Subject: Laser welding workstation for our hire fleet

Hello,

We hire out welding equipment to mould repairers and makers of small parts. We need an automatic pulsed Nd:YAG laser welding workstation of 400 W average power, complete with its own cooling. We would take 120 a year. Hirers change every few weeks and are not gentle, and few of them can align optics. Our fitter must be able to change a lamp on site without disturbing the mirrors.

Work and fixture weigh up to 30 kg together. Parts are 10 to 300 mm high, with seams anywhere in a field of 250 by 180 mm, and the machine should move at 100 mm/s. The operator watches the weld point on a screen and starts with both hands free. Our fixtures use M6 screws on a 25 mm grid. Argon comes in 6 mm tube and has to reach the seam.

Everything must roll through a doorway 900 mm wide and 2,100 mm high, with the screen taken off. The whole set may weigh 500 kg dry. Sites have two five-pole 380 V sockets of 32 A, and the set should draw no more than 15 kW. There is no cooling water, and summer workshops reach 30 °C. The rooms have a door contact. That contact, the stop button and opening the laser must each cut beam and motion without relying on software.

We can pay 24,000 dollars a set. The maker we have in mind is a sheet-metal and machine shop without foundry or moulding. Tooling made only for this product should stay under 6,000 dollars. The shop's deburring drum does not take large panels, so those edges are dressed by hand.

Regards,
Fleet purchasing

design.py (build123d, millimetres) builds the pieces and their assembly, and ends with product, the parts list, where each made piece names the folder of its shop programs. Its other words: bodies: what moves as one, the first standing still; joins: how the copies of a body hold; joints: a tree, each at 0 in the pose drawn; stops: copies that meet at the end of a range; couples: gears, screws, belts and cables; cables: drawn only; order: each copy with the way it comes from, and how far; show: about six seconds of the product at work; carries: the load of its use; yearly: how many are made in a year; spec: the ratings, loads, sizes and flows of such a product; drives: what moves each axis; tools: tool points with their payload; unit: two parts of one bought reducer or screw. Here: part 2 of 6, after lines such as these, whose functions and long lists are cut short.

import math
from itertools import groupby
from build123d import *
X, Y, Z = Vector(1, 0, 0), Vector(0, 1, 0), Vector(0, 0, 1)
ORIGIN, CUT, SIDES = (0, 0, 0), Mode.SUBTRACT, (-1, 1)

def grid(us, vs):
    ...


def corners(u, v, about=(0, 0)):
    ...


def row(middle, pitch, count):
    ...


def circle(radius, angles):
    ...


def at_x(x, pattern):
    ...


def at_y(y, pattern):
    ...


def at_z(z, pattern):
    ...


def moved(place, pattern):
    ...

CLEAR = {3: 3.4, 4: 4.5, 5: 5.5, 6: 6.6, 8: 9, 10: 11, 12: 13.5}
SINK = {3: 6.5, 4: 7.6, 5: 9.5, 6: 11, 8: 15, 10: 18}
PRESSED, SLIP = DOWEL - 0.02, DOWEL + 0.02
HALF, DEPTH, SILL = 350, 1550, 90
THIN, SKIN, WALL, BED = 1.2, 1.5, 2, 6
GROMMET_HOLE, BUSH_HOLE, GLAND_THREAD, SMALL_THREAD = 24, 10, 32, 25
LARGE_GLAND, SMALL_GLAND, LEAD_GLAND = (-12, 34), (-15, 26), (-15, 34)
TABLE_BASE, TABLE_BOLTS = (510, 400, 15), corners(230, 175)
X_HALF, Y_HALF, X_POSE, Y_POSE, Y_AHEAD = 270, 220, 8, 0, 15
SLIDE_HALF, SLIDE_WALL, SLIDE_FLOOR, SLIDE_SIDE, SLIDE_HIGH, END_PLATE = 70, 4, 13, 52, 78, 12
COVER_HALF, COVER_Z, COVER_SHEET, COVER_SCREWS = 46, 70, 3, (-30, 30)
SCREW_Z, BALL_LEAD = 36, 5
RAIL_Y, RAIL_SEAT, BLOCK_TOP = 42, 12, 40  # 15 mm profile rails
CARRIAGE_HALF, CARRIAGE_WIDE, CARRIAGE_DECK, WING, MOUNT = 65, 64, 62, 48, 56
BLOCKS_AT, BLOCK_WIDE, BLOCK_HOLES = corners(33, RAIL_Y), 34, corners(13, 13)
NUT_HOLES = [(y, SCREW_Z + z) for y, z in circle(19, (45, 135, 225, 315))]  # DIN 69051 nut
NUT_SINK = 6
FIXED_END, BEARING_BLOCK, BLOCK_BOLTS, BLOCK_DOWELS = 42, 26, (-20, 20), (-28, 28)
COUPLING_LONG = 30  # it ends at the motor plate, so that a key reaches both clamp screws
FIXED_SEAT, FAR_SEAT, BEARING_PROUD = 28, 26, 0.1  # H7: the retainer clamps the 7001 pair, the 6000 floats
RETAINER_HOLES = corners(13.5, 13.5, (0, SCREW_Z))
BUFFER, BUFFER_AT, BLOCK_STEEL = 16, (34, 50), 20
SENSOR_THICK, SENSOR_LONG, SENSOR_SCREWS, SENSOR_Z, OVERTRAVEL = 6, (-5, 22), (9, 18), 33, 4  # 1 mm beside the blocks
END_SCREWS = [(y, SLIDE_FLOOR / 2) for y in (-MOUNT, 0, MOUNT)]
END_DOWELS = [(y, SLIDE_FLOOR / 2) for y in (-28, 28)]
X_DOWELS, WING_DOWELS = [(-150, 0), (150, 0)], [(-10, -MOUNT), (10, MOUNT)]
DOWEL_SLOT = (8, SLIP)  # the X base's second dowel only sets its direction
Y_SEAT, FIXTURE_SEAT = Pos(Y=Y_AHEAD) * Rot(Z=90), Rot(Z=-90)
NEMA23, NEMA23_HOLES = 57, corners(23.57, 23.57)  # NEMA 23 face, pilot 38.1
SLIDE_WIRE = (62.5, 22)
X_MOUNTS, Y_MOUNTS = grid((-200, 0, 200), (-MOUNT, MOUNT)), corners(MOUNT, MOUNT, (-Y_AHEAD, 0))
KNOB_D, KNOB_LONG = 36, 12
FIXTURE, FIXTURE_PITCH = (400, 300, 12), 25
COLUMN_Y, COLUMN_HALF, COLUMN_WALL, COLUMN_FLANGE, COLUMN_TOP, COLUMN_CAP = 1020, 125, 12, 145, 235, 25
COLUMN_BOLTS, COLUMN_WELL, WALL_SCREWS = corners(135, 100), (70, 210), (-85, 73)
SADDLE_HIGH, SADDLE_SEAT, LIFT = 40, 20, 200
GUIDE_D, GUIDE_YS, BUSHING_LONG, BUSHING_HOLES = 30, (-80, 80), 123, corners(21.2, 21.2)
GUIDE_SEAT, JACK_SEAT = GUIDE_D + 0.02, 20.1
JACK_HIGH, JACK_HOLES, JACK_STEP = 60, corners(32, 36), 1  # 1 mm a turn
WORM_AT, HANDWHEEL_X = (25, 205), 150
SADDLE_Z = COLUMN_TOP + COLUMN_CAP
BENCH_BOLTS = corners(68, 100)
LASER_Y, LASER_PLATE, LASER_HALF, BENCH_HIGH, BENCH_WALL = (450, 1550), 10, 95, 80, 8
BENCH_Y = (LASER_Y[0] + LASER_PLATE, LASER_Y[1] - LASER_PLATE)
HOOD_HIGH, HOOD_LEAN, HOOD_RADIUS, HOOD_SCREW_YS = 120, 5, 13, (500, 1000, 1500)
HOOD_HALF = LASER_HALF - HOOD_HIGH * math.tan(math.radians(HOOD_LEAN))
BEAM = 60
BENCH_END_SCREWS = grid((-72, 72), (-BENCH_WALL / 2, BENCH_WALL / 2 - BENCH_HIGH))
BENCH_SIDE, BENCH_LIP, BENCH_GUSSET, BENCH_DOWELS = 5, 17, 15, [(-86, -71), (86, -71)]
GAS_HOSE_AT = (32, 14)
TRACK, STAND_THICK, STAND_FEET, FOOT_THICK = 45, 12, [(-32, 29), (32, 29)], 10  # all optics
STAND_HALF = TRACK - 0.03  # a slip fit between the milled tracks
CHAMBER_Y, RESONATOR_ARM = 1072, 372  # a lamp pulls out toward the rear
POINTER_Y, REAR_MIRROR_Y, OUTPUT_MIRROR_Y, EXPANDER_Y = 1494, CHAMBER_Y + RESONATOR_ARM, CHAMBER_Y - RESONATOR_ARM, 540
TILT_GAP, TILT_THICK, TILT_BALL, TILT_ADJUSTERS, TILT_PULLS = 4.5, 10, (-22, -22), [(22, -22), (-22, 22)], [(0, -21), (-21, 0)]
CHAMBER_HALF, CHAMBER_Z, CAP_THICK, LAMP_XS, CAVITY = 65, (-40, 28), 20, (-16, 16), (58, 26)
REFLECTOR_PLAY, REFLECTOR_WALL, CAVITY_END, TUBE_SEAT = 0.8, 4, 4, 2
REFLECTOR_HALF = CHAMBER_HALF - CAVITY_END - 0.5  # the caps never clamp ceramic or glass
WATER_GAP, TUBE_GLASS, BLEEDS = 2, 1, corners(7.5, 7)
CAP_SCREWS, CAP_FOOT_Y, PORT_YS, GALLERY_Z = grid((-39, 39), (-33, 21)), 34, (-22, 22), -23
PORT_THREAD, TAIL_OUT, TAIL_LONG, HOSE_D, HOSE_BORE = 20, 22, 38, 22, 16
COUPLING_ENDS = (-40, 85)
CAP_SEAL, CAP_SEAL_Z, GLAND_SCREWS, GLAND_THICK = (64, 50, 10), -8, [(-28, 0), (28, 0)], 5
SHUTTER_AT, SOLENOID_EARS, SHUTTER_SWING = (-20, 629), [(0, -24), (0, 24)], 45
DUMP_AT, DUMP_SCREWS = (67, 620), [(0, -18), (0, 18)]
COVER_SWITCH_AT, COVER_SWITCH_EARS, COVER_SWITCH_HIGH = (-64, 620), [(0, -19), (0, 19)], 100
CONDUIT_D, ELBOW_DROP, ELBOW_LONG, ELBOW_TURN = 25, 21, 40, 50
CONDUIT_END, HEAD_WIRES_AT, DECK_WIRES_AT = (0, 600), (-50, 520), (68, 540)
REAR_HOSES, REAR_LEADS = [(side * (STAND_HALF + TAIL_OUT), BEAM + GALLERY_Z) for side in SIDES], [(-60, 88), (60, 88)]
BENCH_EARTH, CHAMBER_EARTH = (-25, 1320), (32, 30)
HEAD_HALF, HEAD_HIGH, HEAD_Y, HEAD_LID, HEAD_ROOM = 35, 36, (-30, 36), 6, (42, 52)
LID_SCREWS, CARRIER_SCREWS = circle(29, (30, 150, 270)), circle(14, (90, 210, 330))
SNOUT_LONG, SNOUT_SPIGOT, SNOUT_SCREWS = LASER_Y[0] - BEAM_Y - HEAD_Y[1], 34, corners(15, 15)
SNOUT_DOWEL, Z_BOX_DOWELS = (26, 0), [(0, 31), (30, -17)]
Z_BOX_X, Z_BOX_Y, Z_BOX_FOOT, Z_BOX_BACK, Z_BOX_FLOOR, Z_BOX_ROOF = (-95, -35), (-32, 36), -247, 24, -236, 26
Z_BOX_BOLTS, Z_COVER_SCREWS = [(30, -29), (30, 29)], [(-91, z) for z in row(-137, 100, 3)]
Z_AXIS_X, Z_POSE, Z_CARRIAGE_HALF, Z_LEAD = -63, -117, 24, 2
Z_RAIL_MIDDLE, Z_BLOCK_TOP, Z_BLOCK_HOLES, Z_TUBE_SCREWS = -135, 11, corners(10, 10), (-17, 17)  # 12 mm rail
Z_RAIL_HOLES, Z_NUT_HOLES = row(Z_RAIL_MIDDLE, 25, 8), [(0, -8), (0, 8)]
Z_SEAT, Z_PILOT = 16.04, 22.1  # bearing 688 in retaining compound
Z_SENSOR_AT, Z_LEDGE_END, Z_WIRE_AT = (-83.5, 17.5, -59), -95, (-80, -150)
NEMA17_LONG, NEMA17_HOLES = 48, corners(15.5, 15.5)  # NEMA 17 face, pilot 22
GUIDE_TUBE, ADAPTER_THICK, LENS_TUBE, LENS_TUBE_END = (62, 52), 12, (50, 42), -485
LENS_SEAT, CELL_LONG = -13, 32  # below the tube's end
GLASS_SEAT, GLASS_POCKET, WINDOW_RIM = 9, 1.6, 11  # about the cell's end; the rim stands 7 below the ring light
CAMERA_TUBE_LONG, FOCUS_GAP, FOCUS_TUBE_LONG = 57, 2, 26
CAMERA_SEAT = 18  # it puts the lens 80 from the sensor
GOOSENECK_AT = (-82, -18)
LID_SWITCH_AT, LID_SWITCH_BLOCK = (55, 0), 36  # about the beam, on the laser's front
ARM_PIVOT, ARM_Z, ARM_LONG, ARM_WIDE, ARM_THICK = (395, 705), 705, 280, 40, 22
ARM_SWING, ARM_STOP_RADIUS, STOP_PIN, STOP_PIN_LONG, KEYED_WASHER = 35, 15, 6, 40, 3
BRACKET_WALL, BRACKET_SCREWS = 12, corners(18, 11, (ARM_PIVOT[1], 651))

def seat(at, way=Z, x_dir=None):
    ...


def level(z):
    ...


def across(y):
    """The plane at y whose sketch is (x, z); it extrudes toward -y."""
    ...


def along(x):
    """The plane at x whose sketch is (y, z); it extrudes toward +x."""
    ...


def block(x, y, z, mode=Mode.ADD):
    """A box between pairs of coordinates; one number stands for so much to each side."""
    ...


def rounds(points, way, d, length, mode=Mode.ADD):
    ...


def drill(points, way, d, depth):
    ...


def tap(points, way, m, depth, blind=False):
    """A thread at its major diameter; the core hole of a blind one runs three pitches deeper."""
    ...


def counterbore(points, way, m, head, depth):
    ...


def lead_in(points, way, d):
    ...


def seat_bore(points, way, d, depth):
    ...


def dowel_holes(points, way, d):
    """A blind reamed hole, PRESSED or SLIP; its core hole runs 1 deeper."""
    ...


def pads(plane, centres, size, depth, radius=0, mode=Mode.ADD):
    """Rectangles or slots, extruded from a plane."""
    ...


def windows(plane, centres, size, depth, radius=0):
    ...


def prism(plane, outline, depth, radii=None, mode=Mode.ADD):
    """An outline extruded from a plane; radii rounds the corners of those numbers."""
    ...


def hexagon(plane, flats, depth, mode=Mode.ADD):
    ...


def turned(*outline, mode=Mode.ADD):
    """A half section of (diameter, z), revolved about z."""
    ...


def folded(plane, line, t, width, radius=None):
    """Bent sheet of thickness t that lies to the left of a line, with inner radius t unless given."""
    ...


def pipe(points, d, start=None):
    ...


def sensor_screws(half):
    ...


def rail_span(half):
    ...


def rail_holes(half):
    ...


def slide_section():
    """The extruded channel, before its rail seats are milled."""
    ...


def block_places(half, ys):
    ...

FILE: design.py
def slide_base(half, mounts, dowels):
    prism(along(-half), slide_section(), 2 * half)
    block(half, (RAIL_Y - 9.5, RAIL_Y + 7.5), (RAIL_SEAT, SLIDE_FLOOR), CUT)  # its outer shoulder is the datum
    block(half, (-RAIL_Y - 8, 9.5 - RAIL_Y), (RAIL_SEAT, SLIDE_FLOOR), CUT)
    tap(at_z(RAIL_SEAT, grid(rail_holes(half), (-RAIL_Y, RAIL_Y))), -Z, 4, RAIL_SEAT)
    windows(level(RAIL_SEAT), block_places(half, [0]), (BEARING_BLOCK + 4, 2 * RAIL_Y), SLIDE_FLOOR - RAIL_SEAT)
    tap(at_z(RAIL_SEAT, block_places(half, BLOCK_BOLTS)), -Z, 6, RAIL_SEAT)
    seat_bore(at_z(RAIL_SEAT, block_places(half, BLOCK_DOWELS)), -Z, PRESSED, RAIL_SEAT)
    drill(at_z(SLIDE_FLOOR, dowels), -Z, SLIP, SLIDE_FLOOR)
    counterbore(at_z(SLIDE_FLOOR, mounts), -Z, 6, 6.5, SLIDE_FLOOR)
    drill(sensor_screws(half), -Y, CLEAR[3], SLIDE_WALL)
    for end in SIDES:
        tap(at_x(end * half, END_SCREWS), -end * X, 5, 12, blind=True)
        dowel_holes(at_x(end * half, END_DOWELS), -end * X, PRESSED)


def make_x_base():
    with BuildPart() as base:
        slide_base(X_HALF, X_MOUNTS, X_DOWELS[:1])
        windows(level(0), X_DOWELS[1:], DOWEL_SLOT, SLIDE_FLOOR, SLIP / 2)
    return base.part


def make_y_base():
    with BuildPart() as base:
        slide_base(Y_HALF, Y_MOUNTS, moved(Y_SEAT.inverse(), WING_DOWELS))
    return base.part


def slide_cover(half):
    block(half + END_PLATE, COVER_HALF, (0, COVER_SHEET))
    drill(at_z(0, grid((-half - END_PLATE / 2, half + END_PLATE / 2), COVER_SCREWS)), Z, CLEAR[4], COVER_SHEET)


def make_x_cover():
    with BuildPart() as cover:
        slide_cover(X_HALF)
    return cover.part


def make_y_cover():
    with BuildPart() as cover:
        slide_cover(Y_HALF)
    return cover.part


def end_plate(way):
    """From the base's end at x = 0 outward."""
    half = [(SLIDE_HALF, 0), (SLIDE_HALF, SLIDE_SIDE), (COVER_HALF, COVER_Z)]
    prism(along(0), half + [(-y, z) for y, z in reversed(half)], way * END_PLATE)
    counterbore(at_x(way * END_PLATE, END_SCREWS), -way * X, 5, 5.5, END_PLATE)
    dowel_holes(at_x(0, END_DOWELS), way * X, SLIP)
    tap([(way * END_PLATE / 2, y, COVER_Z) for y in COVER_SCREWS], -Z, 4, 7, blind=True)


def make_motor_plate():
    with BuildPart() as plate:
        end_plate(1)
        seat_bore([(END_PLATE, 0, SCREW_Z)], -X, 38.2, END_PLATE)
        tap([(0, y, SCREW_Z + z) for y, z in NEMA23_HOLES], X, 4, END_PLATE)
        drill(at_x(0, [SLIDE_WIRE]), X, BUSH_HOLE, END_PLATE)
    return plate.part


def make_far_plate():
    with BuildPart() as plate:
        end_plate(-1)
        seat_bore([(0, 0, SCREW_Z)], -X, FAR_SEAT, 9)
        drill([(0, 0, SCREW_Z)], -X, 20, END_PLATE)
        tap(at_x(0, [BUFFER_AT]), -X, 4, 7, blind=True)
    return plate.part


def make_bearing_block():
    """The bearings end on x = 0, just proud of its face."""
    with BuildPart() as housing:
        block((-BEARING_BLOCK, -BEARING_PROUD), 45, (RAIL_SEAT, CARRIAGE_DECK))
        seat_bore([(-BEARING_PROUD, 0, SCREW_Z)], -X, FIXED_SEAT, 16 - BEARING_PROUD)
        drill([(0, 0, SCREW_Z)], -X, 22, BEARING_BLOCK)
        tap(at_x(0, RETAINER_HOLES), -X, 4, 9, blind=True)
        counterbore([(-BEARING_BLOCK / 2, y, CARRIAGE_DECK) for y in BLOCK_BOLTS], -Z, 6, 9, CARRIAGE_DECK - RAIL_SEAT)
        dowel_holes([(-BEARING_BLOCK / 2, y, RAIL_SEAT) for y in BLOCK_DOWELS], Z, SLIP)
        tap(at_x(-BEARING_BLOCK, [BUFFER_AT]), X, 4, 7, blind=True)
    return housing.part


def make_bearing_retainer():
    with BuildPart() as retainer:
        pads(along(0), [(0, SCREW_Z)], (40, 40), 3, 5)
        drill([(0, 0, SCREW_Z)], X, 23, 3)
        drill(at_x(0, RETAINER_HOLES), X, CLEAR[4], 3)
    return retainer.part


def block_screws():
    return [(x + u, y + v) for x, y in BLOCKS_AT for u, v in BLOCK_HOLES]


def make_carriage():
    with BuildPart() as carriage:
        half = [(24, 17), (24, BLOCK_TOP), (CARRIAGE_WIDE, BLOCK_TOP), (CARRIAGE_WIDE, SLIDE_HIGH), (WING, SLIDE_HIGH), (WING, CARRIAGE_DECK)]
        prism(along(-CARRIAGE_HALF), half + [(-y, z) for y, z in reversed(half)], 2 * CARRIAGE_HALF)
        block(CARRIAGE_HALF, (0, RAIL_Y - BLOCK_WIDE / 2), (17, BLOCK_TOP))  # the shoulder on which the datum rail's blocks bear
        counterbore(at_z(SLIDE_HIGH, block_screws()), -Z, 4, SLIDE_HIGH - BLOCK_TOP - 16, SLIDE_HIGH - BLOCK_TOP)
        tap(at_z(SLIDE_HIGH, corners(MOUNT, MOUNT)), -Z, 6, 13, blind=True)
        dowel_holes(at_z(SLIDE_HIGH, WING_DOWELS), -Z, PRESSED)
        drill([(-CARRIAGE_HALF, 0, SCREW_Z)], X, 49, NUT_SINK)
        block((-CARRIAGE_HALF, NUT_SINK - CARRIAGE_HALF), CARRIAGE_WIDE, (0, BLOCK_TOP), CUT)  # below the deck, the nut's recess is open to both sides
        seat_bore([(NUT_SINK - CARRIAGE_HALF, 0, SCREW_Z)], X, 28.1, 34)
        drill([(-CARRIAGE_HALF, 0, SCREW_Z)], X, 18, 2 * CARRIAGE_HALF)
        tap(at_x(NUT_SINK - CARRIAGE_HALF, NUT_HOLES), X, 5, 12, blind=True)
    return carriage.part


def knob(bore):
    turned((bore + 1, 0), (KNOB_D - 2, 0), (KNOB_D, 1), (KNOB_D, KNOB_LONG - 1), (KNOB_D - 2, KNOB_LONG), (bore, KNOB_LONG), (bore, 0.5))
    tap([(KNOB_D / 2, 0, KNOB_LONG / 2)], -X, 4, KNOB_D / 2)


def make_table_knob():
    with BuildPart() as part:
        knob(8)
    return part.part


def make_focus_knob():
    with BuildPart() as part:
        knob(5)
    return part.part


def make_table_base():
    with BuildPart() as base:
        pads(level(0), [(0, 0)], TABLE_BASE[:2], TABLE_BASE[2], 4)
        counterbore(at_z(TABLE_BASE[2], TABLE_BOLTS), -Z, 6, 6.5, TABLE_BASE[2])
        tap(at_z(TABLE_BASE[2], X_MOUNTS), -Z, 6, TABLE_BASE[2])
        dowel_holes(at_z(TABLE_BASE[2], X_DOWELS), -Z, PRESSED)
    return base.part


def make_fixture_plate():
    with BuildPart() as plate:
        pads(level(0), [(0, 0)], FIXTURE[:2], FIXTURE[2], 4)
        holes = [p for p in grid(row(0, FIXTURE_PITCH, 15), row(0, FIXTURE_PITCH, 11)) if math.dist(map(abs, p), (MOUNT, MOUNT)) > 12]
        tap(at_z(FIXTURE[2], holes), -Z, 6, FIXTURE[2])
        lead_in(at_z(FIXTURE[2], holes), -Z, 6)
        lead_in(at_z(0, holes), Z, 6)
        counterbore(at_z(FIXTURE[2], corners(MOUNT, MOUNT)), -Z, 6, 6.5, FIXTURE[2])
        lead_in(at_z(FIXTURE[2], corners(MOUNT, MOUNT)), -Z, SINK[6])
        dowel_holes(at_z(0, moved(FIXTURE_SEAT.inverse(), WING_DOWELS)), Z, SLIP)
    return plate.part


# Bought parts of the slides but for the motors


def make_profile_rail(half):
    with BuildPart() as rail:
        start, end = rail_span(half)
        side = [(7.5, 0), (7.5, 4), (5.5, 6), (5.5, 9), (7.5, 11), (7.5, 15)]
        prism(along(start), side + [(-y, z) for y, z in reversed(side)], end - start)
        counterbore([(x, 0, 15) for x in rail_holes(half)], -Z, 4, 5.3, 15)
    return rail.part


def make_rail_block():
    with BuildPart() as runner:
        block(BLOCK_STEEL, BLOCK_WIDE / 2, (4.3, 28))
        block(30.7, 16.5, (4.8, 27))
        side = [(7.55, 4), (5.55, 6), (5.55, 9), (7.55, 11), (7.55, 15.05)]
        prism(along(-31), side + [(-y, z) for y, z in reversed(side)], 62, mode=CUT)
        tap(at_z(28, BLOCK_HOLES), -Z, 4, 5.5)
    return runner.part


def make_ball_screw(half):
    """Along z, with its ends machined by the supplier."""
    with BuildPart() as screw:
        tip, shoulder, journal = -half - END_PLATE - 2 - KNOB_LONG, half - FIXED_END - 16, half - COUPLING_LONG
        turned((0, tip), (7, tip), (8, tip + 0.5), (8, -half - 9), (9, -half - 9), (10.01, -half - 8.5), (10.01, -half), (13, -half), (13, 3 - half), (16, 3 - half), (16, shoulder),
               (12, shoulder), (12, journal), (10, journal), (10, journal + 13.5), (9, journal + 14), (0, journal + 14))
        block((3.5, 5), 5, (tip, tip + KNOB_LONG), CUT)
    return screw.part


def make_ball_nut():
    with BuildPart() as nut:
        rounds([(0, 0, SCREW_Z)], -X, 48, 10)
        block((-10, 0), 24, (SCREW_Z - 20, SCREW_Z + 20), Mode.INTERSECT)
        rounds([(0, 0, SCREW_Z)], X, 28, 32)
        drill([(-10, 0, SCREW_Z)], X, 16.1, 42)
        drill(at_x(0, NUT_HOLES + [(-19, SCREW_Z), (19, SCREW_Z)]), -X, CLEAR[5], 10)
    return nut.part


def make_lock_nut():
    with BuildPart() as nut:
        rounds([ORIGIN], Z, 16.5, 4)
        hexagon(level(4), 17, 5)
        drill([ORIGIN], Z, 12, 9)
    return nut.part


def make_coupling():
    with BuildPart() as coupling:
        turned((10, 0), (25, 0), (25, 11), (22, 11), (22, 19), (25, 19), (25, COUPLING_LONG), (8, COUPLING_LONG), (8, 15), (10, 15))
        for z in (0, 20):
            block((0, 13), 0.5, (z, z + 10), CUT)
            drill([(8.5, 4, z + 5)], Y, 5.5, 9)
    return coupling.part


def make_table_stator():
    """Its face lies on z = 0 and its body above."""
    with BuildPart() as stator:
        pads(level(0), [(0, 0)], (NEMA23, NEMA23), 56, 4)
        windows(level(5), corners(26, 26), (14, 14), 51, 4)
        rounds([ORIGIN], -Z, 38.1, 1.6)
        block((NEMA23 / 2, NEMA23 / 2 + 6), 9, (40, 52))
        drill([(0, 0, -2)], Z, 8.1, 60)
        drill([(0, 0, 10)], Z, 30.5, 36)
        drill(at_z(0, NEMA23_HOLES), Z, 5, 5)
    return stator.part


def make_table_rotor():
    with BuildPart() as rotor:
        turned((0, -21), (7, -21), (8, -20.5), (8, 10.1), (30, 10.1), (30, 45.9), (8, 45.9), (8, 70), (0, 70))
        block((3.5, 5), 5, (58, 70), CUT)
    return rotor.part


def make_buffer():
    with BuildPart() as buffer:
        turned((0, -5), (4, -5), (4, 0), (12, 0), (12, BUFFER - 2), (9, BUFFER), (0, BUFFER))
    return buffer.part


def make_limit_sensor():
    """Its back lies on z = 0; it senses above the origin, and its lead leaves toward +x."""
    with BuildPart() as sensor:
        block(SENSOR_LONG, 5, (0, SENSOR_THICK))
        tap([(x, 0, 0) for x in SENSOR_SCREWS], Z, 3, SENSOR_THICK)
    return sensor.part


# ---------------------------------------------------------------- column and lift

WALL_MIDDLE = COLUMN_HALF - COLUMN_WALL / 2


def wall_screws():
    """The four walls stand like a pinwheel."""
    return [p for s in WALL_SCREWS for p in ((WALL_MIDDLE, s), (-s, WALL_MIDDLE), (-WALL_MIDDLE, -s), (s, -WALL_MIDDLE))]


def bushing_screws():
    return [(u, y + v) for y in GUIDE_YS for u, v in BUSHING_HOLES]


def make_column_base():
    with BuildPart() as base:
        pads(level(0), [(0, 0)], (2 * COLUMN_FLANGE, 2 * COLUMN_HALF + 10), COLUMN_WALL, 6)
        windows(level(0), [(0, 0)], COLUMN_WELL, COLUMN_WALL, 20)
        counterbore(at_z(0, wall_screws()), Z, 5, 5.5, COLUMN_WALL)
        drill(at_z(0, COLUMN_BOLTS), Z, CLEAR[6], COLUMN_WALL)
    return base.part


def column_wall():
    block((COLUMN_HALF - COLUMN_WALL, COLUMN_HALF), (-COLUMN_HALF, COLUMN_HALF - COLUMN_WALL), (COLUMN_WALL, COLUMN_TOP))
    for z, way in ((COLUMN_WALL, Z), (COLUMN_TOP, -Z)):
        tap([(WALL_MIDDLE, y, z) for y in WALL_SCREWS], way, 5, 13, blind=True)


def make_column_wall():
    with BuildPart() as wall:
        column_wall()
    return wall.part


def make_crank_wall():
    with BuildPart() as wall:
        column_wall()
        seat_bore(at_x(COLUMN_HALF, [WORM_AT]), -X, 16, COLUMN_WALL)
    return wall.part


def make_column_cap():
    with BuildPart() as cap:
        pads(level(0), [(0, 0)], (2 * COLUMN_HALF + 6,) * 2, COLUMN_CAP, 4)
        counterbore(at_z(COLUMN_CAP, wall_screws()), -Z, 5, 6, COLUMN_CAP)
        drill([(0, y, 0) for y in GUIDE_YS], Z, GUIDE_D + 2, COLUMN_CAP)
        drill([ORIGIN], Z, 24, COLUMN_CAP)
        tap(at_z(0, bushing_screws() + JACK_HOLES), Z, 6, 13, blind=True)
    return cap.part


def make_saddle():
    with BuildPart() as saddle:
        pads(level(0), [(0, 0)], (2 * COLUMN_HALF,) * 2, SADDLE_HIGH, 4)
        windows(level(0), [(-72, 0), (72, 0)], (80, 160), 28, 10)
        seat_bore([(0, y, 0) for y in GUIDE_YS], Z, GUIDE_SEAT, SADDLE_SEAT)
        seat_bore([ORIGIN], Z, JACK_SEAT, SADDLE_SEAT)
        counterbore([(0, y, SADDLE_HIGH) for y in (0, *GUIDE_YS)], -Z, 10, 11, SADDLE_HIGH)
        tap(at_z(SADDLE_HIGH, BENCH_BOLTS), -Z, 6, 14, blind=True)
    return saddle.part


def make_crank_shaft():
    """Along z from the jack's side."""
    with BuildPart() as shaft:
        turned((12, 0), (21, 0), (22, 0.5), (22, 30), (11.95, 30), (11.95, 134), (11, 134.5), (0, 134.5), (0, 22), (12, 22))
        tap([(11, 0, 10)], -X, 5, 11)
    return shaft.part


def make_stop_washer():
    with BuildPart() as washer:
        turned((CLEAR[10], 0), (41, 0), (42, 0.5), (42, 6), (CLEAR[10], 6))
    return washer.part


GUIDE_FOOT = COLUMN_TOP - BUSHING_LONG - LIFT


def make_guide_shaft():
    with BuildPart() as shaft:
        top = SADDLE_Z + SADDLE_SEAT
        turned((0, GUIDE_FOOT), (GUIDE_D - 2, GUIDE_FOOT), (GUIDE_D, GUIDE_FOOT + 1), (GUIDE_D, top - 1), (GUIDE_D - 2, top), (0, top))
        tap([(0, 0, top)], -Z, 10, 22)
        tap([(0, 0, GUIDE_FOOT)], Z, 10, 22)
    return shaft.part


def make_ball_bushing():
    with BuildPart() as bushing:
        pads(level(0), [(0, 0)], (58, 58), -10, 8)
        rounds([ORIGIN], -Z, 45, BUSHING_LONG)
        drill([ORIGIN], -Z, GUIDE_D, BUSHING_LONG)  # preloaded: the balls leave no play
        drill(at_z(0, BUSHING_HOLES), -Z, CLEAR[6], 10)
    return bushing.part


def make_jack_housing():
    with BuildPart() as housing:
        pads(level(COLUMN_TOP), [(0, 0)], (80, 90), -JACK_HIGH, 5)
        drill([(0, 0, COLUMN_TOP)], -Z, 20.1, JACK_HIGH)
        drill(at_x(40, [WORM_AT]), -X, 12.1, 16)
        drill(at_x(24, [WORM_AT]), -X, 30.1, 48)
        drill(at_z(COLUMN_TOP, JACK_HOLES), -Z, CLEAR[6], JACK_HIGH)
    return housing.part


def make_jack_worm():
    with BuildPart() as worm:
        turned((0, -23.9), (29.9, -23.9), (29.9, 23.9), (12, 23.9), (12, 65), (0, 65))
        block((5.5, 7), 7, (45, 65), CUT)
    return worm.part


def make_jack_screw():
    with BuildPart() as screw:
        top = SADDLE_Z + SADDLE_SEAT
        rounds([(0, 0, top)], -Z, 20, top - COLUMN_TOP + JACK_HIGH + LIFT + 10)
        tap([(0, 0, top)], -Z, 10, 22)
    return screw.part


def make_crank_bush():
    with BuildPart() as bush:
        turned((12, -COLUMN_WALL), (16.04, -COLUMN_WALL), (16.04, 0), (22, 0), (22, 2), (12, 2))
    return bush.part


def make_handwheel():
    with BuildPart() as wheel:
        turned((12, 0), (28, 0), (30, 16), (62, 18), (64, 14), (76, 14), (80, 18), (80, 32), (76, 36), (64, 36), (60, 26), (30, 26), (28, 30), (12, 30))
        tap([(15, 0, 8)], -X, 5, 15)
        windows(level(29), [(0, 4)], (14, 66), 7)
    return wheel.part


def make_folding_handle():
    """Folded into the wheel's face; it swings out about the fork at the rim."""
    with BuildPart() as handle:
        block(6, (25, 37), (29, 40))
        rounds([(0, 25, 35.5)], -Y, 8, 6)
        rounds([(0, 19, 35.5)], -Y, 12, 46)
    return handle.part


# ---------------------------------------------------------------- laser

LEAN = math.radians(HOOD_LEAN)
STANDS = [Pos(0, POINTER_Y), Pos(0, REAR_MIRROR_Y), Pos(0, OUTPUT_MIRROR_Y) * Rot(Z=180), Pos(0, EXPANDER_Y)]
CAP_SEATS = [Pos(0, CHAMBER_HALF), Rot(Z=180) * Pos(0, CHAMBER_HALF)]


def hood_side(z, inward=0):
    """Half the width of the leaning cover at height z, so far inside its outer face."""
    return LASER_HALF - z * math.tan(LEAN) - inward / math.cos(LEAN)


def hood_screws(side, inward=0):
    way = Vector(-side * math.cos(LEAN), 0, -math.sin(LEAN))
    return [Vector(side * hood_side(9), y, 9) + way * inward for y in HOOD_SCREW_YS], way


def bench_section(stock=0):
    """Outline and void: a box with two tracks and two lips on its deck, and grooves in its sides. The stock is milled off the underside and between the tracks."""
    grooves = [p for z in (-60, -38) for p in ((LASER_HALF, z), (LASER_HALF - 1.5, z + 1), (LASER_HALF - 1.5, z + 3), (LASER_HALF, z + 4))]
    lip = [(hood_side(0, SKIN), 0), (hood_side(BENCH_LIP, SKIN), BENCH_LIP), (hood_side(BENCH_LIP, SKIN + 6), BENCH_LIP), (hood_side(0, SKIN + 6), 0)]
    half = [(LASER_HALF, -BENCH_HIGH - stock), *grooves, (LASER_HALF, 0), *lip, (TRACK + 5, 0), (TRACK + 5, 3), (TRACK - stock, 3), (TRACK - stock, stock)]
    x, low = LASER_HALF - BENCH_SIDE, BENCH_WALL - BENCH_HIGH
    void = [(x - BENCH_GUSSET, low), (x, low + BENCH_GUSSET), (x, -BENCH_WALL)]
    return [side + [(-u, z) for u, z in reversed(side)] for side in (half, void)]


def stand_screws():
    return [p for stand in STANDS for p in moved(stand, STAND_FEET)]


def chamber_screws():
    return [p for cap in CAP_SEATS for p in moved(Pos(0, CHAMBER_Y) * cap, [(x, CAP_FOOT_Y) for x, _ in STAND_FEET])]


def make_bench():
    """The milled lands stay bare of paint: the optics stand on metal, and are earthed by it."""
    with BuildPart() as bench:
        outline, void = bench_section()
        long = BENCH_Y[1] - BENCH_Y[0]
        prism(across(BENCH_Y[1]), outline, long)
        prism(across(BENCH_Y[1]), void, long, mode=CUT)
        tap(at_z(0, stand_screws() + chamber_screws() + [BENCH_EARTH]), -Z, 5, BENCH_WALL)
        small = moved(Pos(*SHUTTER_AT), SOLENOID_EARS) + moved(Pos(*DUMP_AT), DUMP_SCREWS) + moved(Pos(*COVER_SWITCH_AT), COVER_SWITCH_EARS)
        tap(at_z(0, small), -Z, 4, BENCH_WALL)
        drill(at_z(0, [DECK_WIRES_AT]), -Z, GROMMET_HOLE, BENCH_WALL)
        bolts = moved(Pos(0, COLUMN_Y), BENCH_BOLTS)
        drill(at_z(0, bolts), -Z, 13, BENCH_WALL)  # the driver's way to the saddle bolts
        drill(at_z(-BENCH_HIGH, bolts), Z, CLEAR[6], BENCH_WALL)
        drill(at_z(-BENCH_HIGH, [HEAD_WIRES_AT]), Z, GROMMET_HOLE, BENCH_WALL)
        tap(at_z(-BENCH_HIGH, [CONDUIT_END]), Z, CONDUIT_D, BENCH_WALL)
        for y, way in zip(BENCH_Y, (Y, -Y)):
            tap(at_y(y, BENCH_END_SCREWS), way, 4, 12, blind=True)
        dowel_holes(at_y(BENCH_Y[0], BENCH_DOWELS), Y, PRESSED)
        for side in SIDES:
            tap(*hood_screws(side, SKIN), 4, 6)
    return bench.part


def make_conduit_elbow():
    with BuildPart() as elbow:
        turned((0, BENCH_WALL), (CONDUIT_D, BENCH_WALL), (CONDUIT_D, 0), (32, 0), (32, -ELBOW_DROP - 11), (22, -ELBOW_DROP - 17), (0, -ELBOW_DROP - 17))
        rounds([(0, 0, -ELBOW_DROP)], X, 31, ELBOW_LONG)
        drill([(0, 0, BENCH_WALL)], -Z, 22, BENCH_WALL + ELBOW_DROP)
        drill([(ELBOW_LONG, 0, -ELBOW_DROP)], -X, CONDUIT_D, ELBOW_LONG + 4)
    return elbow.part


def laser_end():
    """From y = 0 toward -y."""
    prism(across(0), [(LASER_HALF, -BENCH_HIGH - 3), (LASER_HALF, 0), (HOOD_HALF, HOOD_HIGH), (-HOOD_HALF, HOOD_HIGH), (-LASER_HALF, 0), (-LASER_HALF, -BENCH_HIGH - 3)],
          LASER_PLATE, {2: HOOD_RADIUS + SKIN, 3: HOOD_RADIUS + SKIN})
    drill(at_y(0, BENCH_END_SCREWS), -Y, CLEAR[4], LASER_PLATE)


def make_laser_front():
    with BuildPart() as plate:
        laser_end()
        seat_bore([(0, -LASER_PLATE, BEAM)], Y, SNOUT_SPIGOT, LASER_PLATE)
        seat_bore(about_beam(-LASER_PLATE, [SNOUT_DOWEL]), Y, SLIP, LASER_PLATE)
        dowel_holes(at_y(0, BENCH_DOWELS), -Y, SLIP)
        drill([(x, 0, BEAM + z) for x, z in SNOUT_SCREWS], -Y, CLEAR[4], LASER_PLATE)
        tap(at_y(0, [GAS_HOSE_AT]), -Y, 10, LASER_PLATE)
        tap(about_beam(0, moved(Pos(*LID_SWITCH_AT), COVER_SWITCH_EARS)), -Y, 4, LASER_PLATE)
        drill(about_beam(0, [LID_SWITCH_AT]), -Y, BUSH_HOLE, LASER_PLATE)
    return plate.part


def make_laser_rear():
    with BuildPart() as plate:
        laser_end()
        drill(at_y(0, REAR_HOSES), -Y, SMALL_THREAD + 0.5, LASER_PLATE)
        drill(at_y(0, REAR_LEADS), -Y, GLAND_THREAD + 0.5, LASER_PLATE)
    return plate.part


def make_laser_cover():
    with BuildPart() as cover:
        line = [(LASER_HALF, 0.2), (HOOD_HALF, HOOD_HIGH), (-HOOD_HALF, HOOD_HIGH), (-LASER_HALF, 0.2)]
        folded(across(BENCH_Y[1] - 0.5), line, SKIN, BENCH_Y[1] - BENCH_Y[0] - 1, HOOD_RADIUS)
        for side in SIDES:
            drill(*hood_screws(side, -1), CLEAR[4], SKIN + 2)
        drill(at_z(HOOD_HIGH, moved(Pos(*COVER_SWITCH_AT), COVER_SWITCH_EARS)), -Z, CLEAR[4], SKIN)  # for the switch's tongue
    return cover.part


def about_beam(y, pattern):
    return [(x, y, BEAM + z) for x, z in pattern]


def make_optic_stand():
    with BuildPart() as stand:
        pads(across(STAND_THICK), [(0, 46)], (2 * STAND_HALF, 92), STAND_THICK)
        block(STAND_HALF, (STAND_THICK, 40), (0, FOOT_THICK))
        seat_bore([(0, 0, BEAM)], Y, 30, STAND_THICK)
        tap(about_beam(0, TILT_ADJUSTERS), Y, 6, STAND_THICK)
        drill(about_beam(0, TILT_PULLS), Y, CLEAR[4], STAND_THICK)
        drill(about_beam(0, [TILT_BALL]), Y, 4, STAND_THICK)
        tap([(0, STAND_THICK / 2, 92)], -Z, 5, 32)
        drill(at_z(0, STAND_FEET), Z, CLEAR[5], FOOT_THICK)
    return stand.part


def make_mirror_plate():
    """From y = 0 toward -y, about the beam."""
    with BuildPart() as plate:
        pads(across(0), [(0, 0)], (56, 56), TILT_THICK, 4)
        seat_bore([(0, -TILT_THICK, 0)], Y, 20.1, 8)
        drill([ORIGIN], -Y, 16, TILT_THICK)
        tap(at_y(0, TILT_PULLS), -Y, 4, TILT_THICK)
        drill(at_y(0, [TILT_BALL]), -Y, 4, TILT_THICK)
        tap([(0, -5, 28)], -Z, 4, 20)
    return plate.part


def pointer_screws():
    return [(Vector(*p, 0), z) for z in (-14, 14) for p in circle(1, (90, 210, 330))]


def make_pointer_sleeve():
    with BuildPart() as sleeve:
        turned((16, -20), (29, -20), (29.95, -19.5), (29.95, 19.5), (29, 20), (16, 20))
        for out, z in pointer_screws():
            tap([out * 15 + Z * z], -out, 3, 10)
    return sleeve.part


def water_ports():
    """In on the left and out on the right, where a spanner reaches them."""
    return [(side * STAND_HALF, y, GALLERY_Z) for side, y in zip(SIDES, PORT_YS)]


def make_chamber_body():
    with BuildPart() as body:
        block(STAND_HALF, CHAMBER_HALF, CHAMBER_Z)
        windows(across(CHAMBER_HALF), [(0, 0)], CAVITY, 2 * CHAMBER_HALF, CAVITY[1] / 2)
        for end in SIDES:
            drill([(0, end * CHAMBER_HALF, GALLERY_Z)], -end * Y, 14, 50)
            tap(at_y(end * CHAMBER_HALF, CAP_SCREWS), -end * Y, 5, 12, blind=True)
        for side, port in zip(SIDES, water_ports()):  # M20 x 1.5
            tap([port], -side * X, PORT_THREAD, 12)
            drill([port], -side * X, PORT_THREAD - 1.5, 16.5)
            drill([port], -side * X, 13, STAND_HALF)
        tap(at_z(CHAMBER_Z[1], [CHAMBER_EARTH]), -Z, 5, 9, blind=True)
    return body.part


def sealed_bores():
    return [((x, 0), 9) for x in LAMP_XS] + [((0, 0), 7)]


def make_chamber_cap():
    """From the body's end at y = 0 outward, about the rod."""
    with BuildPart() as cap:
        block(STAND_HALF, (0, CAP_THICK), (-BEAM, CHAMBER_Z[1]))
        block(STAND_HALF, (CAP_THICK, CAP_FOOT_Y + 10), (-BEAM, FOOT_THICK - BEAM))
        wide, high, radius = CAP_SEAL
        windows(across(0), [(0, CAP_SEAL_Z)], (wide + 2.8, high + 2.8), -1.5, radius + 1.4)
        pads(across(0), [(0, CAP_SEAL_Z)], (wide - 2.8, high - 2.8), -1.5, radius - 1.4)
        windows(across(0), [(0, -10.5)], (50, 39), -8, 6)
        for at, d in sealed_bores():
            drill(at_y(CAP_THICK, [at]), -Y, d + 0.2, CAP_THICK)
            seat_bore(at_y(CAP_THICK, [at]), -Y, d + 3.2, 2.6)
        drill(at_y(0, CAP_SCREWS), Y, CLEAR[5], CAP_THICK)
        tap(at_y(CAP_THICK, GLAND_SCREWS), -Y, 4, 8.5, blind=True)
        drill([(x, CAP_FOOT_Y, -BEAM) for x, _ in STAND_FEET], Z, CLEAR[5], FOOT_THICK)
    return cap.part


def make_cavity_end():
    """From the reflector's end at y = 0 outward. It centres the flow tubes, and four bleeds let water round them."""
    with BuildPart() as end:
        pads(across(CAVITY_END), [(0, 0)], (CAVITY[0] - 0.2, CAVITY[1] - 0.2), CAVITY_END, CAVITY[1] / 2)
        for at, d in sealed_bores():
            drill(at_y(0, [at]), Y, d + 2 * WATER_GAP, CAVITY_END)
            seat_bore(at_y(0, [at]), Y, d + 2 * (WATER_GAP + TUBE_GLASS) + 0.2, TUBE_SEAT)
        drill(at_y(0, BLEEDS), Y, 2.5, CAVITY_END)
    return end.part


def make_gland_plate():
    with BuildPart() as plate:
        pads(across(GLAND_THICK), [(0, 0)], (70, 24), GLAND_THICK, 4)
        for at, d in sealed_bores():
            drill(at_y(0, [at]), Y, d + 0.3, GLAND_THICK)
        drill(at_y(0, GLAND_SCREWS), Y, CLEAR[4], GLAND_THICK)
    return plate.part


def make_lamp_clamp():
    """The electrode enters at z = 0, the lead at the far end."""
    with BuildPart() as clamp:
        turned((5.1, 0), (15, 0), (16, 0.5), (16, 27.5), (15, 28), (5.1, 28))
        tap([(8, 0, 7), (8, 0, 21)], -X, 4, 8)
    return clamp.part


def make_shutter_arm():
    with BuildPart() as arm:
        block((-8, 44), 6, 11)
        drill([(0, 0, -11)], Z, 6, 22)
        tap([(-8, 0, -5)], X, 4, 8)
    return arm.part


def make_beam_dump():
    with BuildPart() as dump:
        pads(level(0), [(0, 0)], (30, 48), BEAM + 16)
        drill([(-15, 0, BEAM)], X, 20, 20)
        counterbore(at_z(BEAM + 16, DUMP_SCREWS), -Z, 4, BEAM + 16 - 34, BEAM + 16)
    return dump.part

def make_reflector():
    """One open oval round both lamps and the rod."""
    with BuildPart() as reflector:
        wide, high = (size - REFLECTOR_PLAY for size in CAVITY)
        pads(across(REFLECTOR_HALF), [(0, 0)], (wide, high), 2 * REFLECTOR_HALF, high / 2)
        windows(across(REFLECTOR_HALF), [(0, 0)], (wide - 2 * REFLECTOR_WALL, high - 2 * REFLECTOR_WALL), 2 * REFLECTOR_HALF, high / 2)
    return reflector.part


def make_flow_tube(d):
    """Round a lamp or rod of diameter d."""
    with BuildPart() as tube:
        bore, end = d + 2 * WATER_GAP, REFLECTOR_HALF + TUBE_SEAT
        turned((bore, -end), (bore + 2 * TUBE_GLASS, -end), (bore + 2 * TUBE_GLASS, end), (bore, end))
    return tube.part


def make_cap_seal():
    with BuildPart() as seal:
        wide, high, radius = CAP_SEAL
        pads(level(-1), [(0, 0)], (wide + 2, high + 2), 2, radius + 1)
        windows(level(-1), [(0, 0)], (wide - 2, high - 2), 2, radius - 1)
        fillet([edge for edge in seal.edges() if abs(edge.center().Z) > 0.9], 0.9)
    return seal.part


def make_xenon_lamp():
    with BuildPart() as lamp:
        turned((0, -133), (5, -133), (5, -118), (9, -115), (9, 115), (5, 118), (5, 133), (0, 133))
    return lamp.part


def make_hose_tail():
    """A swivel elbow; the hose leaves toward +x."""
    with BuildPart() as tail:
        hexagon(level(0), 27, 6)
        turned((0, -10), (PORT_THREAD, -10), (PORT_THREAD, 0), (24, 0), (24, TAIL_OUT + 9), (18, TAIL_OUT + 12), (0, TAIL_OUT + 12))
        rounds([(0, 0, TAIL_OUT)], X, 20, TAIL_LONG)
        hexagon(Plane((TAIL_LONG, 0, TAIL_OUT), x_dir=Y, z_dir=-X), 28, 20)
        drill([(0, 0, -10)], Z, 14, TAIL_OUT + 17)
        drill([(TAIL_LONG, 0, TAIL_OUT)], -X, 13, TAIL_LONG)
        drill([(TAIL_LONG, 0, TAIL_OUT)], -X, HOSE_D, 16)
    return tail.part


def make_water_coupling():
    """Coupled; each half shuts when they are parted."""
    with BuildPart() as coupling:
        (inner, outer), thread = COUPLING_ENDS, SMALL_GLAND[0]
        hexagon(level(0), 32, 8)
        turned((0, inner), (HOSE_D, inner), (HOSE_D, thread), (SMALL_THREAD, thread), (SMALL_THREAD, 0), (28, 0), (28, 20), (34, 20), (34, 50), (26, 54), (26, 62), (HOSE_D, 62), (HOSE_D, outer), (0, outer))
        drill([(0, 0, inner)], Z, HOSE_BORE, outer - inner)
    return coupling.part


def make_adjuster():
    """Its tip lies on z = 0."""
    with BuildPart() as adjuster:
        turned((0, 0), (3, 0), (6, 1.5), (6, 26), (13, 26), (13, 34), (0, 34))
    return adjuster.part


def make_expander():
    with BuildPart() as expander:
        turned((0, -35), (29.95, -35), (29.95, 6), (36, 6), (36, 40), (39, 40), (39, 56), (36, 56), (36, 80), (28, 80), (28, 76), (0, 76))
    return expander.part


def make_solenoid_case():
    with BuildPart() as case:
        pads(level(0), [(0, 0)], (20, 58), 3, 4)
        rounds([ORIGIN], Z, 35, 40)
        drill([(0, 0, 8)], Z, 24.2, 24)
        drill([(0, 0, 8)], Z, 6.1, 32)
        drill(at_z(0, SOLENOID_EARS), Z, CLEAR[4], 3)
    return case.part


def make_solenoid_rotor():
    with BuildPart() as rotor:
        turned((0, 8.1), (24, 8.1), (24, 31.9), (6, 31.9), (6, BEAM + 6), (0, BEAM + 6))
    return rotor.part


def make_flat_mirror(long, wide, thick):
    with BuildPart() as mirror:
        pads(level(0), [(0, 0)], (long, wide), thick)
    return mirror.part


def make_cover_switch():
    """Drawing the tongue out forces its contacts open."""
    with BuildPart() as switch:
        block(12, 25, (0, 3))
        block(12, 12, (3, COVER_SWITCH_HIGH))
        block(2.5, 8, (COVER_SWITCH_HIGH - 24, COVER_SWITCH_HIGH), CUT)
        drill(at_z(0, COVER_SWITCH_EARS), Z, CLEAR[4], 3)
    return switch.part


def make_switch_tongue():
    """It hangs under the cover, from z = 0."""
    with BuildPart() as tongue:
        block(6, 25, (-7, 0))
        block(1.5, 7, (COVER_SWITCH_HIGH - 20 - HOOD_HIGH, -7))
        tap(at_z(0, COVER_SWITCH_EARS), -Z, 4, 7)
    return tongue.part


def make_switch_block():
    """It holds the mirror lid's switch on the laser's front; the lead runs through its bore."""
    with BuildPart() as holder:
        block(12, 25, (0, LID_SWITCH_BLOCK))
        drill([ORIGIN], Z, 12, LID_SWITCH_BLOCK)
        drill(at_z(0, COVER_SWITCH_EARS), Z, CLEAR[4], LID_SWITCH_BLOCK)
    return holder.part


GAS_PATH = [(0, -22, 0), (2, -48, -12), (26, -52, -48), (62, -52, -92), (78, -52, -142), (88, -52, -190), (73, -52, -230)]
GAS_TIP = (Vector(GAS_PATH[-1]) - Vector(GAS_PATH[-2])).normalized()


def make_gas_hose():
    """Ball-jointed hose, from its thread in the laser's front."""
    course = Edge.make_spline([Vector(p) for p in GAS_PATH], tangents=[-Y, GAS_TIP], scale=False)
    links = round(course.length / 14)
    with BuildPart() as hose:
        rounds([(0, LASER_PLATE, 0)], -Y, 10, LASER_PLATE + 23)
        rounds([(0, LASER_PLATE, 0)], Y, 8, 12)
        drill([(0, LASER_PLATE + 12, 0)], -Y, 6, 10)
        hexagon(across(0), 16, 10)
        for k in range(links):
            start, end = course @ (k / links), course @ ((k + 1) / links)
            with Locations(seat(start, end - start)):
                with Locations((0, 0, -2 if k else 0)):
                    Cone(8, 5, (end - start).length + (2 if k else 0), align=(Align.CENTER, Align.CENTER, Align.MIN))
        with Locations(seat(GAS_PATH[-1], GAS_TIP)):
            Box(20, 20, 10, align=(Align.CENTER, Align.CENTER, Align.MIN), mode=CUT)
    return hose.part


def make_gas_nozzle():
    with BuildPart() as nozzle:
        turned((4, 0), (15, 0), (15, 9), (10, 14), (7, 34), (4, 34))
    return nozzle.part


# ---------------------------------------------------------------- head

MIRROR_THICK = 3
CARRIER_BACK = HEAD_Y[0] + 0.5
LENS_TUBE_TOP = Z_POSE + Z_CARRIAGE_HALF
ADAPTER_SCREWS = (X, Y)


def make_snout():
    """Along z from the mirror block to the laser's front."""
    with BuildPart() as snout:
        spigot, end = SNOUT_SPIGOT - 0.05, SNOUT_LONG
        turned((25, -4), (spigot - 1, -4), (spigot, -3.5), (spigot, 0), (67, 0), (68, 0.5), (68, end - 10), (78, end - 10), (78, end), (spigot, end), (spigot, end + 3.5), (spigot - 1, end + 4), (25, end + 4))
        tap(at_z(0, SNOUT_SCREWS), Z, 4, 13, blind=True)
        tap(at_z(end, SNOUT_SCREWS), -Z, 4, 12, blind=True)
        dowel_holes(at_z(0, [SNOUT_DOWEL]), Z, PRESSED)
        dowel_holes(at_z(end, [SNOUT_DOWEL]), -Z, PRESSED)
    return snout.part


def make_mirror_block():
    with BuildPart() as housing:
        block(HEAD_HALF, HEAD_Y, HEAD_HIGH)
        windows(across(HEAD_Y[0]), [(0, 0)], (HEAD_ROOM[0],) * 2, -HEAD_ROOM[1], 7.5)
        seat_bore([(0, HEAD_Y[1], 0)], -Y, SNOUT_SPIGOT, 15)
        dowel_holes(at_y(HEAD_Y[1], [SNOUT_DOWEL]), -Y, SLIP)
        drill(at_y(HEAD_Y[1], SNOUT_SCREWS), -Y, CLEAR[4], 15)
        tap(at_y(HEAD_Y[0], LID_SCREWS), Y, 4, 8, blind=True)
        tap([(0, 0, HEAD_HIGH)], -Z, 26, 16)
        drill([(0, 0, -HEAD_HIGH)], Z, 25, 16)
        tap(at_z(-HEAD_HIGH, SNOUT_SCREWS), Z, 4, 10, blind=True)
        tap(at_x(-HEAD_HALF, Z_BOX_BOLTS), X, 5, 12, blind=True)
        dowel_holes(at_x(-HEAD_HALF, Z_BOX_DOWELS), X, PRESSED)
    return housing.part


def make_mirror_lid():
    with BuildPart() as lid:
        pads(across(0), [(0, 0)], (2 * HEAD_HALF, 2 * HEAD_HIGH), HEAD_LID)
        block((0, LID_SWITCH_AT[0] + 12), (-HEAD_LID, 0), 25)  # an ear for the switch's tongue
        drill(at_y(0, LID_SCREWS + CARRIER_SCREWS + moved(Pos(*LID_SWITCH_AT), COVER_SWITCH_EARS)), -Y, CLEAR[4], HEAD_LID)
        drill([ORIGIN], -Y, 20, 1.1)  # seat of the O-ring on which the carrier tilts
    return lid.part


def make_mirror_carrier():
    with BuildPart() as carrier:
        behind = MIRROR_THICK * math.sqrt(2)
        prism(along(-17), [(CARRIER_BACK, -18), (-18 - behind, -18), (18 - behind, 18), (CARRIER_BACK, 18)], 34)
        drill([(0, -2, 18)], -Z, 16, 36)  # the camera's line of sight
        tap(at_y(CARRIER_BACK, CARRIER_SCREWS), Y, 4, 7, blind=True)
    return carrier.part


def make_camera_tube():
    with BuildPart() as tube:
        top = CAMERA_TUBE_LONG
        turned((20, -10), (24.6, -10), (26, -9.3), (26, -2), (24.4, -2), (24.4, 0), (38, 0), (38, top - 0.5), (37, top), (28, top),
               (28, CAMERA_SEAT + 7), (25.1, CAMERA_SEAT + 7), (25.1, CAMERA_SEAT), (20, CAMERA_SEAT))
        tap([(19, 0, top - 10)], -X, 4, 10)
    return tube.part


def make_focus_tube():
    with BuildPart() as tube:  # C-mount, 1 inch x 32
        top = FOCUS_TUBE_LONG
        turned((20, -30), (27, -30), (27.95, -29.5), (27.95, 0), (36, 0), (36, top), (24, top), (24, top + 1.3), (25.4, top + 1.3), (25.4, top + 3.9), (24.2, top + 4.5), (20, top + 4.5))
    return tube.part


def make_z_housing():
    with BuildPart() as housing:
        (left, right), (front, back) = Z_BOX_X, Z_BOX_Y
        block(Z_BOX_X, Z_BOX_Y, (Z_BOX_FOOT, HEAD_HIGH))
        ledge, y, z = Z_SENSOR_AT
        for wide, top, floor in ((48, Z_BOX_ROOF, Z_BLOCK_TOP + 1), (48, Z_LEDGE_END, Z_BOX_BACK), (2 * (Z_AXIS_X - ledge), Z_BOX_ROOF, Z_BOX_BACK)):
            windows(across(front), [(Z_AXIS_X, (Z_BOX_FLOOR + top) / 2)], (wide, top - Z_BOX_FLOOR), front - floor, 8.5)
        drill([(left, y, z - u) for u in SENSOR_SCREWS], X, CLEAR[3], ledge - left)
        block((right - 13, right), (front, Z_BLOCK_TOP + 1), (Z_BOX_FLOOR, -HEAD_HIGH), CUT)
        tap([(Z_AXIS_X, back, z) for z in Z_RAIL_HOLES], -Y, 3, back - Z_BOX_BACK)
        drill(at_y(back, [Z_WIRE_AT]), -Y, BUSH_HOLE, back - Z_BOX_BACK)
        tap(at_y(front, Z_COVER_SCREWS), Y, 3, 8, blind=True)
        drill(at_x(left, Z_BOX_BOLTS), X, CLEAR[5], right - left)
        dowel_holes(at_x(right, Z_BOX_DOWELS), -X, SLIP)
        drill([(left, 0, Z_POSE + z) for z in Z_TUBE_SCREWS], X, 8, 8)  # the driver's way to the lens tube
        seat_bore([(Z_AXIS_X, 0, HEAD_HIGH)], -Z, Z_PILOT, HEAD_HIGH - Z_BOX_ROOF)
        tap([(Z_AXIS_X + x, y, HEAD_HIGH) for x, y in NEMA17_HOLES], -Z, 3, 13)
        seat_bore([(Z_AXIS_X, 0, Z_BOX_FOOT)], Z, Z_SEAT, 5)
        drill([(Z_AXIS_X, 0, Z_BOX_FOOT)], Z, 13, Z_BOX_FLOOR - Z_BOX_FOOT)
        tap(at_z(Z_BOX_FOOT, [GOOSENECK_AT]), Z, 8, 17)
    return housing.part


def make_z_cover():
    with BuildPart() as cover:
        left, right = Z_BOX_X
        outline = [(left, Z_BOX_FOOT), (-4, Z_BOX_FOOT), (-4, -HEAD_HIGH - 0.5), (right - 0.5, -HEAD_HIGH - 0.5), (right - 0.5, HEAD_HIGH), (left, HEAD_HIGH)]
        prism(across(0), outline, WALL)
        drill(at_y(0, Z_COVER_SCREWS), -Y, CLEAR[3], WALL)
    return cover.part


def make_z_carriage():
    """About the lead screw."""
    with BuildPart() as carriage:
        block((-15, -Z_AXIS_X - 20), Z_BLOCK_TOP, Z_CARRIAGE_HALF)
        drill([(-Z_AXIS_X, 0, -Z_CARRIAGE_HALF)], Z, LENS_TUBE[0], 2 * Z_CARRIAGE_HALF)
        drill([(0, 0, Z_CARRIAGE_HALF)], -Z, 10.3, 2 * Z_CARRIAGE_HALF)
        counterbore(at_y(-Z_BLOCK_TOP, Z_BLOCK_HOLES), Y, 3, 5, 2 * Z_BLOCK_TOP)
        counterbore([(-15, 0, z) for z in Z_TUBE_SCREWS], X, 4, 41, 56)
        tap(at_z(Z_CARRIAGE_HALF, Z_NUT_HOLES), -Z, 3, 6, blind=True)
    return carriage.part


def make_tube_adapter():
    with BuildPart() as adapter:
        d = GUIDE_TUBE[1] - 0.1
        turned((25, 0), (d, 0), (d, 0.5 - ADAPTER_THICK), (d - 1, -ADAPTER_THICK), (25, -ADAPTER_THICK))
        counterbore(at_z(-ADAPTER_THICK, SNOUT_SCREWS), Z, 4, 4.5, ADAPTER_THICK)
        for out in ADAPTER_SCREWS:
            tap([out * (d / 2) - Z * (ADAPTER_THICK / 2)], -out, 3, 8, blind=True)
    return adapter.part


def make_guide_tube():
    with BuildPart() as tube:
        (outside, bore), long = GUIDE_TUBE, -Z_BOX_FOOT - HEAD_HIGH
        turned((bore, 0), (outside, 0), (outside, -long), (bore, -long))
        windows(along(-outside / 2), [(0, 7 - long / 2)], (24, long), 10, 3.5)
        for out in ADAPTER_SCREWS:
            drill([out * (outside / 2) - Z * (ADAPTER_THICK / 2)], -out, CLEAR[3], 7)
    return tube.part


def make_lens_tube():
    """From its lower end up; the lens cell screws in by M43 x 1."""
    with BuildPart() as tube:
        (outside, bore), long = LENS_TUBE, LENS_TUBE_TOP - LENS_TUBE_END
        turned((43, 0), (outside - 1, 0), (outside, 0.5), (outside, long), (bore, long), (bore, 13), (43, 13))
        tap([(-outside / 2, 0, long - Z_CARRIAGE_HALF + z) for z in Z_TUBE_SCREWS], X, 4, 6)
    return tube.part


def make_lens_cell():
    with BuildPart() as cell:
        end = -CELL_LONG
        turned((26, 10), (41.6, 10), (43, 9.3), (43, 2), (41.4, 2), (41.4, 0), (50, 0), (50, -4), (42, -4), (42, end + 0.5), (41, end),
               (36, end), (36, end + 7.5), (35, end + 7.5), (35, end + 11.5), (31.1, end + 11.5), (30.1, end + 12.4), (30.1, LENS_SEAT), (26, LENS_SEAT))
    return cell.part


def make_lens_spacer():
    with BuildPart() as spacer:
        turned((26, 0), (30, 0), (30, 3), (26, 3))
    return spacer.part


def make_window_ring():
    """It screws into the cell by M36 x 1, and carries the cover glass up to the spacer in its pocket. The rim is knurled."""
    with BuildPart() as ring:
        top = GLASS_SEAT + GLASS_POCKET
        turned((24, -WINDOW_RIM), (40, -WINDOW_RIM), (41, 0.5 - WINDOW_RIM), (41, -0.6), (34.4, -0.6), (34.4, 1.7), (36, 1.7), (36, 5.3), (34.6, 6), (33.6, 6), (33.6, top - 0.5), (32.6, top),
               (30.8, top), (30.2, top - 0.3), (30.2, GLASS_SEAT), (24, GLASS_SEAT))
    return ring.part


def make_z_rail():
    with BuildPart() as rail:
        side = [(6, 0), (6, -4), (5, -5), (6, -6), (6, -8)]
        prism(level(Z_RAIL_MIDDLE - 100), side + [(-x, y) for x, y in reversed(side)], 200)
        counterbore([(0, -8, z) for z in Z_RAIL_HOLES], Y, 3, 4.5, 8)
    return rail.part


def make_z_block():
    with BuildPart() as runner:
        block(13.5, (-13, -3), 22.7)
        side = [(6.01, -2), (6.01, -4), (5.01, -5), (6.01, -6), (6.01, -8.01)]
        prism(level(-23), side + [(-x, y) for x, y in reversed(side)], 46, mode=CUT)
        tap(at_y(-13, Z_BLOCK_HOLES), Y, 3, 4)
    return runner.part


def make_z_stator():
    with BuildPart() as stator:
        prism(level(0), [(21, -18), (21, 18), (18, 21), (-18, 21), (-21, 18), (-21, -18), (-18, -21), (18, -21)], NEMA17_LONG)
        rounds([ORIGIN], -Z, 22, 2)
        block(8, (21, 27), (4, 14))
        drill([(0, 0, -2)], Z, 8.1, 12)
        drill([(0, 0, 9)], Z, 24.4, 30)
        drill([(0, 0, 9)], Z, 5.1, NEMA17_LONG)
        drill(at_z(0, NEMA17_HOLES), Z, CLEAR[3], NEMA17_LONG)
    return stator.part


def make_z_screw():
    with BuildPart() as screw:
        tip, top = Z_BOX_FOOT - HEAD_HIGH, NEMA17_LONG + 4 + KNOB_LONG
        turned((0, tip), (7, tip), (7.96, tip + 0.5), (7.96, tip + 6), (8, tip + 6), (8, 9.1), (24, 9.1), (24, 38.9), (5, 38.9), (5, top), (0, top))
        block((2, 3), 3, (top - KNOB_LONG, top), CUT)
    return screw.part


def make_z_nut():
    with BuildPart() as nut:
        turned((8.1, -11), (10.2, -11), (10.2, 0), (21.8, 0), (21.8, 3.5), (8.1, 3.5))
        drill(at_z(0, Z_NUT_HOLES), Z, CLEAR[3], 3.5)
    return nut.part


def make_camera():
    with BuildPart() as camera:
        pads(level(0), [(0, 0)], (42, 42), 46, 3)
        drill([ORIGIN], Z, 25.4, 6)
        rounds([(4, 0, 46)], Z, 10, 16)
        rounds([(-12, 8, 46)], Z, 8, 5)
    return camera.part


def make_ring_light():
    with BuildPart() as light:
        turned((42.1, 0), (58, 0), (60, -1), (60, -31), (56, -32), (46, -28), (42.1, -28))
        tap([(0, 30, -10)], -Y, 4, 12)
    return light.part


GOOSENECK = [(0, 0, -8), (-18, 0, -36), (-42, 0, -62), (-52, 0, -110), (-40, 0, -166), (-20, 0, -208)]
LAMP_AIM = Vector(GOOSENECK[-1]) - Vector(GOOSENECK[-2])


def make_gooseneck():
    with BuildPart() as neck:
        pipe(GOOSENECK, 8, (0, 0, -1))
        turned((0, -9), (12, -9), (12, 0), (8, 0), (8, 9), (0, 9))
    return neck.part


def make_spot_lamp():
    with BuildPart() as lamp:
        turned((0, 0), (11, 0), (14, 8), (14, 46), (11, 46), (11, 43), (0, 43))
    return lamp.part


# ---------------------------------------------------------------- monitor arm


def make_arm_bracket():
    """About the arm's pivot, with its shelf on z = 0."""
    with BuildPart() as bracket:
        wall = HALF - ARM_PIVOT[0]
        prism(across(30), [(wall, 0), (wall, -78), (wall + BRACKET_WALL, -78), (wall + BRACKET_WALL, -32), (-18, -22), (22, -18), (22, 0)], 60, {3: 9, 4: 20})
        tap([ORIGIN], -Z, 10, 22)
        drill([(ARM_STOP_RADIUS, 0, 0)], -Z, STOP_PIN, 22)
        drill([(wall, y - ARM_PIVOT[1], z - ARM_Z) for y, z in BRACKET_SCREWS], X, CLEAR[5], BRACKET_WALL)
    return bracket.part


def make_monitor_arm():
    with BuildPart() as arm:
        pads(level(0), [(ARM_LONG / 2 + 6, 0)], (ARM_LONG + ARM_WIDE + 12, ARM_WIDE), ARM_THICK, ARM_WIDE / 2)
        drill([ORIGIN], Z, 10.2, ARM_THICK)
        tap([(ARM_LONG, 0, ARM_THICK)], -Z, 10, ARM_THICK)
        with BuildSketch():  # the stop pin's slot
            SlotArc(Edge.make_circle(ARM_STOP_RADIUS, start_angle=1 - ARM_SWING, end_angle=ARM_SWING - 1), STOP_PIN + 0.5)
        extrude(amount=ARM_THICK, dir=Z, mode=CUT)
    return arm.part


def make_keyed_washer():
    """The stop pin keeps it from turning, so the arm cannot drag the lever open."""
    with BuildPart() as washer:
        pads(level(0), [(5, 0)], (36, 26), KEYED_WASHER, 13)
        drill([ORIGIN], Z, 10.4, KEYED_WASHER)
        drill([(ARM_STOP_RADIUS, 0, 0)], Z, STOP_PIN + 0.3, KEYED_WASHER)
    return washer.part
